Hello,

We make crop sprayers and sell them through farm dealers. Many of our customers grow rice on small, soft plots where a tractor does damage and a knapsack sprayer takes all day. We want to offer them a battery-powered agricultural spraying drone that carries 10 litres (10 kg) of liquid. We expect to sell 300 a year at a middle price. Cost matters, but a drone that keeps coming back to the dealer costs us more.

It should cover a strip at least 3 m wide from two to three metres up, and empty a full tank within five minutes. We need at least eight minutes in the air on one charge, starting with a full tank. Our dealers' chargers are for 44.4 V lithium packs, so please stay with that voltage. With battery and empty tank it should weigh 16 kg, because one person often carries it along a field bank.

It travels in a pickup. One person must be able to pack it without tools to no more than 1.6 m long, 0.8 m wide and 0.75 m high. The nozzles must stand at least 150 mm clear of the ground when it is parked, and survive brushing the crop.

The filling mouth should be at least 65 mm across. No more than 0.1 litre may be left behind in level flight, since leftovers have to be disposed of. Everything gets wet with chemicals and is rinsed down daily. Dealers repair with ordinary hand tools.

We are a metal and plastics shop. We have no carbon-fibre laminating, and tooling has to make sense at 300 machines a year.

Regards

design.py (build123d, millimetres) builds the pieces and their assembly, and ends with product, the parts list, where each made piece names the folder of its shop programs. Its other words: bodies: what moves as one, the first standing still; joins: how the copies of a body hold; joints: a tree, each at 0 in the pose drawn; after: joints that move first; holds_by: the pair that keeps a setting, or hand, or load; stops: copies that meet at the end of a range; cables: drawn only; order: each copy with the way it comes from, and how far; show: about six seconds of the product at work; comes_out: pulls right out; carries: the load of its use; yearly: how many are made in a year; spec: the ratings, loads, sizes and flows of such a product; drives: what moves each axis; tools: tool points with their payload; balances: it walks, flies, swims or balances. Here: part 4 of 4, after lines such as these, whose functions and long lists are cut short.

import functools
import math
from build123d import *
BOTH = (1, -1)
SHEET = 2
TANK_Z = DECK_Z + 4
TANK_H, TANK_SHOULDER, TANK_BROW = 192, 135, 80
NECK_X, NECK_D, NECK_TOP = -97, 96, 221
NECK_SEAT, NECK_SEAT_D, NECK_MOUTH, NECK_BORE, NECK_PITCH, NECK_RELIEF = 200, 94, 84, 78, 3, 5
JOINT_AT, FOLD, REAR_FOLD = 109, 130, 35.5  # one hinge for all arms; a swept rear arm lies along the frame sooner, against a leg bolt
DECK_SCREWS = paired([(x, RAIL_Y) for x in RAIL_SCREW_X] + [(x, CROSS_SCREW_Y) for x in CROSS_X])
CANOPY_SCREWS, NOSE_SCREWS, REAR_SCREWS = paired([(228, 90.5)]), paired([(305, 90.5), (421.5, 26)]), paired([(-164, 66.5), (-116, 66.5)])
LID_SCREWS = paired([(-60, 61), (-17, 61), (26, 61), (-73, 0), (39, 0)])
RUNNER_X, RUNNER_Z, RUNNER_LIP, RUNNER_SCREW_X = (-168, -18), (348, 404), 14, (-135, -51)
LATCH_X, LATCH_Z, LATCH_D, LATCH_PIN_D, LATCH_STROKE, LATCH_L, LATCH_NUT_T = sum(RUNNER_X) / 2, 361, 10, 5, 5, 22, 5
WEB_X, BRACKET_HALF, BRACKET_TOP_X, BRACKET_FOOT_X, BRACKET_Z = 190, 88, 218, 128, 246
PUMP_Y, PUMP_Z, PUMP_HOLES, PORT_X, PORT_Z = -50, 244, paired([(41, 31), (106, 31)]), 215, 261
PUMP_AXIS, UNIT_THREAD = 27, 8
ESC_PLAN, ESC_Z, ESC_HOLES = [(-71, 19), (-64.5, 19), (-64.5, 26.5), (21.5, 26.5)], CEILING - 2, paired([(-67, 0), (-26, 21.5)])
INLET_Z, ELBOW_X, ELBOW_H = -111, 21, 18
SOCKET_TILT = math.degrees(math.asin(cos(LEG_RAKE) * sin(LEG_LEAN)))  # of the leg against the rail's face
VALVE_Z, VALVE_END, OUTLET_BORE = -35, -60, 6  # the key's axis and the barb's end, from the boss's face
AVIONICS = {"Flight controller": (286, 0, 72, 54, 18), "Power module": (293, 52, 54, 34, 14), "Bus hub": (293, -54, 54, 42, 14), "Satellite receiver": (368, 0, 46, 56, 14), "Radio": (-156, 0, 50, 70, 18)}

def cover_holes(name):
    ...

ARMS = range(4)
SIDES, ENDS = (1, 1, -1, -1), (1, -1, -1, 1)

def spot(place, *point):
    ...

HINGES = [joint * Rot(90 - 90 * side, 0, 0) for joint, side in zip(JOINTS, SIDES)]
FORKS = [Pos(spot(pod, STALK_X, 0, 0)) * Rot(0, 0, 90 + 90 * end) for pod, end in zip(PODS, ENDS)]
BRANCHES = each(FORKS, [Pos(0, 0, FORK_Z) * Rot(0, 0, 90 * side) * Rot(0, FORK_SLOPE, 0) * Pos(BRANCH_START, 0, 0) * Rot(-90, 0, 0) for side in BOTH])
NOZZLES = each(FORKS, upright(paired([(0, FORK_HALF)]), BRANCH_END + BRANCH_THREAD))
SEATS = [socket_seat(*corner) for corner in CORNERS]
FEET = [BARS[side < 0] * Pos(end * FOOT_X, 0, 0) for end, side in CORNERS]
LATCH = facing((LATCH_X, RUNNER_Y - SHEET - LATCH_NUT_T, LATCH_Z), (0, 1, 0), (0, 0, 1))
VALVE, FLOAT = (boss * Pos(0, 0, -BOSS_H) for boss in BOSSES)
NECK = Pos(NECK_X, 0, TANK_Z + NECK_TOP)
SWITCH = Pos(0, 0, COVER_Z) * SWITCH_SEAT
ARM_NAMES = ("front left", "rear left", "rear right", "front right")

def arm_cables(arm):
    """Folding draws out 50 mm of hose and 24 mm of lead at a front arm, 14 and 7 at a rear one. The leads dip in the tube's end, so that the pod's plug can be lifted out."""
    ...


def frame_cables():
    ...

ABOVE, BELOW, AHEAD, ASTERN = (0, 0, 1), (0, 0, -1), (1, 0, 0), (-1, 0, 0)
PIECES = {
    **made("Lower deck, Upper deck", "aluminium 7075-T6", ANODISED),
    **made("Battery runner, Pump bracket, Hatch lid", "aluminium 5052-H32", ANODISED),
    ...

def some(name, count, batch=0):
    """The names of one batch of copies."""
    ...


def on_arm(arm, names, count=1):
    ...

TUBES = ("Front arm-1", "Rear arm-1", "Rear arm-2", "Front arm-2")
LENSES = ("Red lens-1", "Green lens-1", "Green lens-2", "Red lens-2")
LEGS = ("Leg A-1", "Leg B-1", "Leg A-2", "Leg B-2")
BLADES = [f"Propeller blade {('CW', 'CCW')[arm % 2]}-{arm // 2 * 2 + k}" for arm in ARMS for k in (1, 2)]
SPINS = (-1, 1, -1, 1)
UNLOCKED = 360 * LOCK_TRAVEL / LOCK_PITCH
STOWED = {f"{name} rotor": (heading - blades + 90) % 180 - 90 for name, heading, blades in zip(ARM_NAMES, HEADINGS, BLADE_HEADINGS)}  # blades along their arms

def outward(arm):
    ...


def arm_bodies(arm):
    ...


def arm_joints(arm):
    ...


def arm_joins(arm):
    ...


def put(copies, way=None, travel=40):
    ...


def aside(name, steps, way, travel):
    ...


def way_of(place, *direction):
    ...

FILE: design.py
def arm_steps(arm):
    name, out = ARM_NAMES[arm], outward(arm)
    one = lambda names, count=1: on_arm(arm, names, count)
    bearing = lambda k: [one("Bearing outer ring", 2)[k], one("Bearing inner ring", 2)[k]]
    rotor = [put(one("Motor bell")), put(one("Motor shaft"), ABOVE, 60), put(one("Magnet ring"), BELOW, 50)]
    motor = [put(one("Motor base")), put(bearing(0), BELOW), put(one("Bearing spacer"), ABOVE), put(bearing(1), ABOVE), put(one("Stator"), ABOVE), *aside(f"{name} rotor", rotor, ABOVE, 60),
             put(one("Shaft washer"), BELOW), put(one("Shaft screw"), BELOW)]
    board = [put(one("Motor board")), put(one("Pod socket"), BELOW), put(one("Phase socket"), ABOVE), put(one("Thermal pad", 2), ABOVE)]
    pod = [put(one("Motor mount")), *aside(f"{name} controller", board, BELOW, 50), put(one("Motor board screw", len(ESC_HOLES)), BELOW, 60), *aside(f"{name} motor", motor, ABOVE, 40),
           put(one("Motor screw", 4), BELOW, 60), put(one("Phase plug"), ABOVE, 60), put(one("Pod plug"), BELOW)]
    fork = [put(one("Fork hub")), *(put([copy], way_of(BRANCHES[2 * arm + k], *AHEAD)) for k, copy in enumerate(one("Fork branch", 2))), put(one("Inlet elbow"), way_of(FORKS[arm], *AHEAD)),
            *(put(one(part, 2), BELOW) for part in ("Nozzle body", "Nozzle strainer", "Nozzle tip", "Nozzle cap"))]
    keel = [put(one("Stalk root")), put(one("Stalk"), ABOVE, 90), put(one("Mount cap"), ABOVE), put(one("Stalk washer", 2), BELOW, 90),
            put(one("Stalk screw", 2), BELOW, 90), put(one("Stalk nut", 2), ABOVE), put(one("Pod seal", 2), ABOVE)]
    dowels = one("Root dowel", 4)
    steps = [put(one("Hinge root")), put(dowels[:2], ABOVE), put(dowels[2:], BELOW), put(one("Sleeve O-ring"), out, 60), put(one("Hinge tongue"), out),
             put(one("Hinge spring", 2), way_of(HINGES[arm], 0, 1, 0)), put(one("Hinge pin"), ABOVE), put(one("Lock sleeve"), out, 150),
             put([TUBES[arm]], out, 90), put(one("Lead grommet"), out, 130), put(one("Arm bolt"), ABOVE, 60), put(one("Arm nut"), BELOW)]
    if ENDS[arm] < 0:
        for part in ("Antenna clamp", "Antenna screw"):
            steps += [put([copy], way) for copy, way in zip(some(part, 2, arm - 1), (ABOVE, BELOW))]
        steps += [put(f"Satellite antenna-{arm}", ABOVE), put(f"Radio antenna-{arm}", BELOW)]
    steps += [*aside(f"{name} pod", pod, ABOVE, 50), *aside(f"{name} lamp", [put(one("Lamp board")), put([LENSES[arm]], out)], BELOW, 50), *aside(f"{name} stalk", keel, BELOW, 40),
              put(one("Mount screw", 4), BELOW), *aside(f"{name} fork", fork, BELOW, 40)]
    return aside(f"{name} arm", steps, ABOVE, 120)


def propeller_steps(arm):
    both = lambda name: some(name, 2, arm)
    stack = [both("Blade bush"), both("Lower blade washer"), both("Blade wave spring"), BLADES[2 * arm:2 * arm + 2], both("Upper blade washer"), on_arm(arm, "Hub link"), both("Blade screw")]
    steps = [put(on_arm(arm, "Hub plate")), *(put(copies, ABOVE) for copies in stack), put(both("Blade nut"), BELOW)]
    return aside(f"{ARM_NAMES[arm]} propeller", steps, ABOVE, 40)


def gear_steps(side):
    bar, steps = 1 + (side < 0), []
    corners = [k for k in ARMS if SIDES[k] == side]
    for k in corners:
        end = (ENDS[k], 0, 0)
        steps += [put(f"Skid spigot-{k + 1}", end, 60), put(f"Foot sleeve-{k + 1}", end, 80), put([LEGS[k]], end, 60), put(some("Foot screw", 2, k), way_of(FEET[k], *ABOVE)),
                  *(put(f"{part}-{k + 1}", way_of(SEATS[k] * Rot(0, SOCKET_TILT, 0), *AHEAD), 60) for part in ("Leg plug", "Leg socket"))]
    return [*aside(f"skid {bar}", [put(f"Ground bar-{bar}"), *steps], (0, side, 0), 80),
            *(put(f"Nut block-{k + 1}", (ENDS[k], 0, 0), 90) for k in corners), put([c for k in corners for c in some("Leg bolt", 2, k)], (0, side, 0), 70)]


FRAME_STEPS = [
    put("Lower deck-1"), put(some("Standoff", 4), BELOW), put(some("Bracket nut", 3), ABOVE), put(some("Side rail", 2), ABOVE), put(some("Cross member", 2), ABOVE, 60),
    *(put(some("Rail grommet", 2, k), (0, side, 0)) for k, side in enumerate(BOTH)), put(some("Deck screw", len(DECK_SCREWS)), BELOW),
    *aside("power board", [put("Power board-1"), put(some("Motor socket", 4) + some("Outlet socket", 2), ABOVE)], ABOVE, 60), put(some("Power board screw", 4), ABOVE, 60),
    *aside("battery socket", [put("Battery socket-1"), put("Socket seal-1", ABOVE), put(some("Socket spacer", 2), ABOVE)], BELOW, 40), put(some("Socket washer", 2), ABOVE, 60), put(some("Socket screw", 2), ABOVE, 60),
    put("Front bulkhead-1, Rear bulkhead-1", ABOVE, 60), put(some("Motor plug", 4) + some("Outlet plug", 2), AHEAD, 20),
    *aside("tees", [put("Main tee-1"), put("Side tee-1", (0, 1, 0)), put("Side tee-2", (0, -1, 0))], ABOVE, 70), put("Tee nut-1", BELOW),
    *(step for k, side in enumerate(BOTH) for step in (put(some("Runner nut", 2, k), (0, side, 0)), put(f"Battery runner-{k + 1}", (0, side, 0)), put(some("Runner screw", 2, k), (0, side, 0)))),
    *aside("latch", [put("Latch body-1, Latch pin-1"), put("Latch nut-2", (0, -1, 0))], (0, 1, 0), 40), put("Latch nut-1", (0, -1, 0))]
PUMP_STEPS = [
    put(some("Bracket screw", 3), BELOW), put("Pump-1, Pump rotor-1", AHEAD, 100), put("Flow meter-1", AHEAD, 100), put(some("Pump screw", 6), ASTERN, 30),
    put("Line filter-1", (0, 1, 0), 70), put(some("Filter screw", 2), AHEAD, 100)]
TANK_STEPS = [
    put("Tank-1"), put("Filler neck-1", ABOVE), put(some("Tank insert", 4) + some("Tank boss", 2), BELOW), put(some("Fitting O-ring", 2), BELOW), put("Tank valve-1, Valve key-1", BELOW),
    put("Float switch-1", BELOW, 60), put("Fill strainer-1", ABOVE, 70), *aside("cap", [put("Filler cap-1"), put("Cap gasket-1", BELOW), put("Breather valve-1", ABOVE)], ABOVE, 40)]
COVER_NUTS = len(REAR_SCREWS + LID_SCREWS)

ORDER = [
    *FRAME_STEPS,
    *aside("bracket", [put("Pump bracket-1"), put("Height radar-1", BELOW), put(some("Radar screw", 2), ABOVE, 150)], BELOW, 60), *PUMP_STEPS,
    *gear_steps(1), *gear_steps(-1),
    *(step for arm in ARMS for step in arm_steps(arm)), put(some("Root screw", 16), BELOW, 20),
    *aside("upper deck", [put("Upper deck-1"), put(some("Cover nut", COVER_NUTS), BELOW), put("Nose cable seal-1, Tail cable seal-1", BELOW)], ABOVE, 40),
    put(some("Deck screw", len(DECK_SCREWS), 1) + some("Root screw", 16, 1), ABOVE),
    put([f"{name}-1" for name in AVIONICS], ABOVE), put("Canopy seal-1, Rear seal-1, Hatch seal-1", ABOVE), put(some("Cover spacer", len(cover_holes("canopy")) + COVER_NUTS), ABOVE),
    *aside("canopy", [put("Canopy-1"), put("Safety switch-1", way_of(SWITCH, *ABOVE)), put("Switch nut-1", way_of(SWITCH, *BELOW))], ABOVE, 60),
    put("Hatch lid-1", ABOVE, 60), put(some("Lid screw", len(LID_SCREWS)), ABOVE),
    *aside("rear cover", [put("Rear cover-1"), put("Status lamp-1", ASTERN)], ABOVE, 60),
    *aside("chin", [put("Chin-1"), put("Camera-1", BELOW), put(some("Camera screw", 2), ABOVE, 70)], BELOW, 60),
    put(some("Canopy screw", 6) + some("Cover screw", 4), ABOVE, 110), put(some("Chin nut", 4), BELOW, 60),
    put(some("Front tank spacer", 2) + some("Rear tank spacer", 2), ABOVE), *aside("tank", TANK_STEPS, ABOVE, 140), put(some("Front tank screw", 2) + some("Rear tank screw", 2), BELOW, 70),
    *(step for arm in ARMS for step in propeller_steps(arm)), put(some("Hub screw", 16), ABOVE),
    {**put("Battery-1", ASTERN, 300), "aside": {"Latch pin-1": [0, LATCH_STROKE, 0]}}]


def moves(what, values):
    return {f"{name} {what}": value for name, value in zip(ARM_NAMES, values) if value is not None}


def spin(turns):
    return {**moves("rotor", [360 * turns * way for way in SPINS]), "pump": 360 * turns}


product = {
    "name": "Agricultural spraying drone, 10 L",
    "yearly": 300,
    "pieces": PIECES,
    "bodies": {"frame": ["Lower deck-1"], **{name: copies for arm in ARMS for name, copies in arm_bodies(arm).items()},
               "pump rotor": ["Pump rotor-1"], "battery": ["Battery-1"], "latch": ["Latch pin-1"], "cap": ["Filler cap-1", "Breather valve-1", "Cap gasket-1"], "valve key": ["Valve key-1"]},
    "joins": [*(join for arm in ARMS for join in arm_joins(arm)),
              *([copy, "Tank-1", "weld"] for copy in ("Filler neck-1", *some("Tank boss", 2), *some("Tank insert", 4))),
              *([copy, "Lower deck-1", "press"] for copy in some("Standoff", 4) + some("Bracket nut", 3)), *([copy, "Upper deck-1", "press"] for copy in some("Cover nut", COVER_NUTS)),
              *([copy, "Main tee-1", "press"] for copy in some("Side tee", 2)),  # push-in collets with O-rings
              *(join for n in (1, 2) for join in ([f"Outlet socket-{n}", "Power board-1", "solder"], [f"Outlet plug-{n}", f"Outlet socket-{n}", "press"])),
              *([f"{name} bulkhead-1", "Lower deck-1", "glue"] for name in ("Front", "Rear")),
              *([copy, f"Side rail-{k + 1}", "crimp"] for k in (0, 1) for copy in some("Runner nut", 2, k)),
              *([f"{name}-1", "Upper deck-1", "glue"] for name in (*AVIONICS, "Nose cable seal", "Tail cable seal")), ["Status lamp-1", "Rear cover-1", "glue"]],  # adhesive tape
    "joints": [*(joint for arm in ARMS for joint in arm_joints(arm)),
               {"name": "pump", "type": "hinge", "on": "frame", "moves": "pump rotor", "at": [WEB_X + SHEET + PUMP_AXIS, PUMP_Y, PUMP_Z + 70], "axis": ABOVE},
               # The plunger's own spring shuts it
               {"name": "battery latch", "type": "slide", "on": "frame", "moves": "latch", "at": LATCH.position, "axis": [0, 1, 0], "range": [0, LATCH_STROKE], "holds_by": ["Latch pin-1", "Latch body-1"]},
               {"name": "tank valve", "type": "hinge", "on": "frame", "moves": "valve key", "at": spot(VALVE, 0, 0, VALVE_Z), "axis": [0, -1, 0], "range": [0, 90], "holds_by": ["Valve key-1", "Tank valve-1"]},
               {"name": "battery slide", "type": "slide", "on": "frame", "moves": "battery", "at": [0, 0, RUNNER_Z[0]], "axis": ASTERN, "range": [0, 280], "comes_out": True, "after": {"battery latch": LATCH_STROKE}},
               {"name": "filler cap", "type": "screw", "on": "frame", "moves": "cap", "at": NECK.position, "axis": ABOVE, "pitch": NECK_PITCH, "range": [0, 2880], "comes_out": True}],
    "stops": [{"joint": f"{ARM_NAMES[arm]} fold", "at": 0, "between": on_arm(arm, "Hinge tongue, Hinge root")} for arm in ARMS]
    + [{"joint": "battery slide", "at": 0, "between": ["Battery-1", "Battery socket-1"]}],
    # 100 rpm/V gives 0.095 N m/A: 26 A rated, 53 A peak; loaded hover takes 2.4 N m at 2,800 rpm, full throttle on a fresh pack 4.8 N m at 4,000 rpm; 4,600 rpm at most with the rotor unloaded
    "drives": [*({"joint": f"{ARM_NAMES[arm]} rotor", "by": on_arm(arm, "Stator, Magnet ring"), "rated": 2.5, "peak": 5, "speed": 27600} for arm in ARMS),
               {"joint": "pump", "by": ["Pump-1", "Pump rotor-1"], "rated": 0.15, "peak": 0.3, "speed": 18000}],
    "tools": [{"on": "Tank-1", "at": [0, 0, TANK_Z + 80], "payload_kg": 10}],
    "balances": True,
    # 44.4 V, 80 A hovering, 212 A peak: battery with its 200 A fuse, rated for 70 V, socket, two 8 AWG leads, power board.
    #   Each motor: an XT60 plug, two 12 AWG leads through its arm, the pod plug, its motor board, the phase plug, three phase leads. No brakes, no encoders.
    #   Pump, 1.4 A, and power module, 1.2 A: a fused XT30 outlet and a two-core lead each.
    # 12 V and 3.3 V on each motor board: gate drivers, processor, the bridge's thermistor, and by the pod plug and a two-core lead the lamp board.
    # 12 V 3 A and 5 V 3 A from the power module: camera, flight controller, and through that radio, status lamp, satellite receiver and bus hub.
    #   Bus hub: one lead each to height radar, flow meter, float switch and the pump's controller.
    # Signals: one lead from the flight controller to each pod plug and to the safety switch, a coaxial lead to each antenna.
    # Stopping: the pilot disarms by radio or by the transmitter's guarded switch, the motor boards cut out without a signal, and pulling the battery isolates everything.
    #   The safety switch, read only while the motors stand still, holds them off when open.
    "cables": [*(cable for arm in ARMS for cable in arm_cables(arm)), *frame_cables()],
    "order": ORDER,  # every screw without a lock nut gets medium thread locker; leads and hoses are drawn in before each pod and cover closes
    "show": [{"move": spin(4), "seconds": 3, "steady": True},
             {"move": {**{name: spin(4)[name] + angle for name, angle in STOWED.items()}, **moves("lock", [UNLOCKED] * 4)}, "seconds": 0.8},
             {"move": moves("fold", [None, REAR_FOLD, REAR_FOLD, None]), "seconds": 0.7},
             {"move": moves("fold", [FOLD, None, None, FOLD]), "seconds": 1.2},
             {"move": moves("fold", [0, None, None, 0]), "seconds": 1},
             {"move": moves("fold", [None, 0, 0, None]), "seconds": 0.6},
             {"move": moves("lock", [0] * 4), "seconds": 0.6}],
    "carries": [{"on": ["Tank-1"], "newtons": 100}],
    "spec": {"grams": 16000, "volts": 44.4,
             # One passage: the hoses, filter, meter, pump and tees lie between these two ends
             "flows": [{"of": "water", "bar": 0, "in": [NECK_X, 0, TANK_Z + TANK_SHOULDER], "out": spot(VALVE, 0, 0, VALVE_END + 2), "bore": 5,
                        "open": {"tank valve": 0}, "shut": {"tank valve": 90}},
                       {"of": "water", "bar": 3, "in": spot(FORKS[0], ELBOW_X, 0, INLET_Z + ELBOW_H - 2), "out": spot(NOZZLES[0], 0, 0, -45), "bore": 3}],
             "loads": [{"on": f"Motor mount-{n}", "newtons": 145, "way": ABOVE} for n in (1, 2)]},  # a front and a rear rotor at full thrust on a fresh pack
}
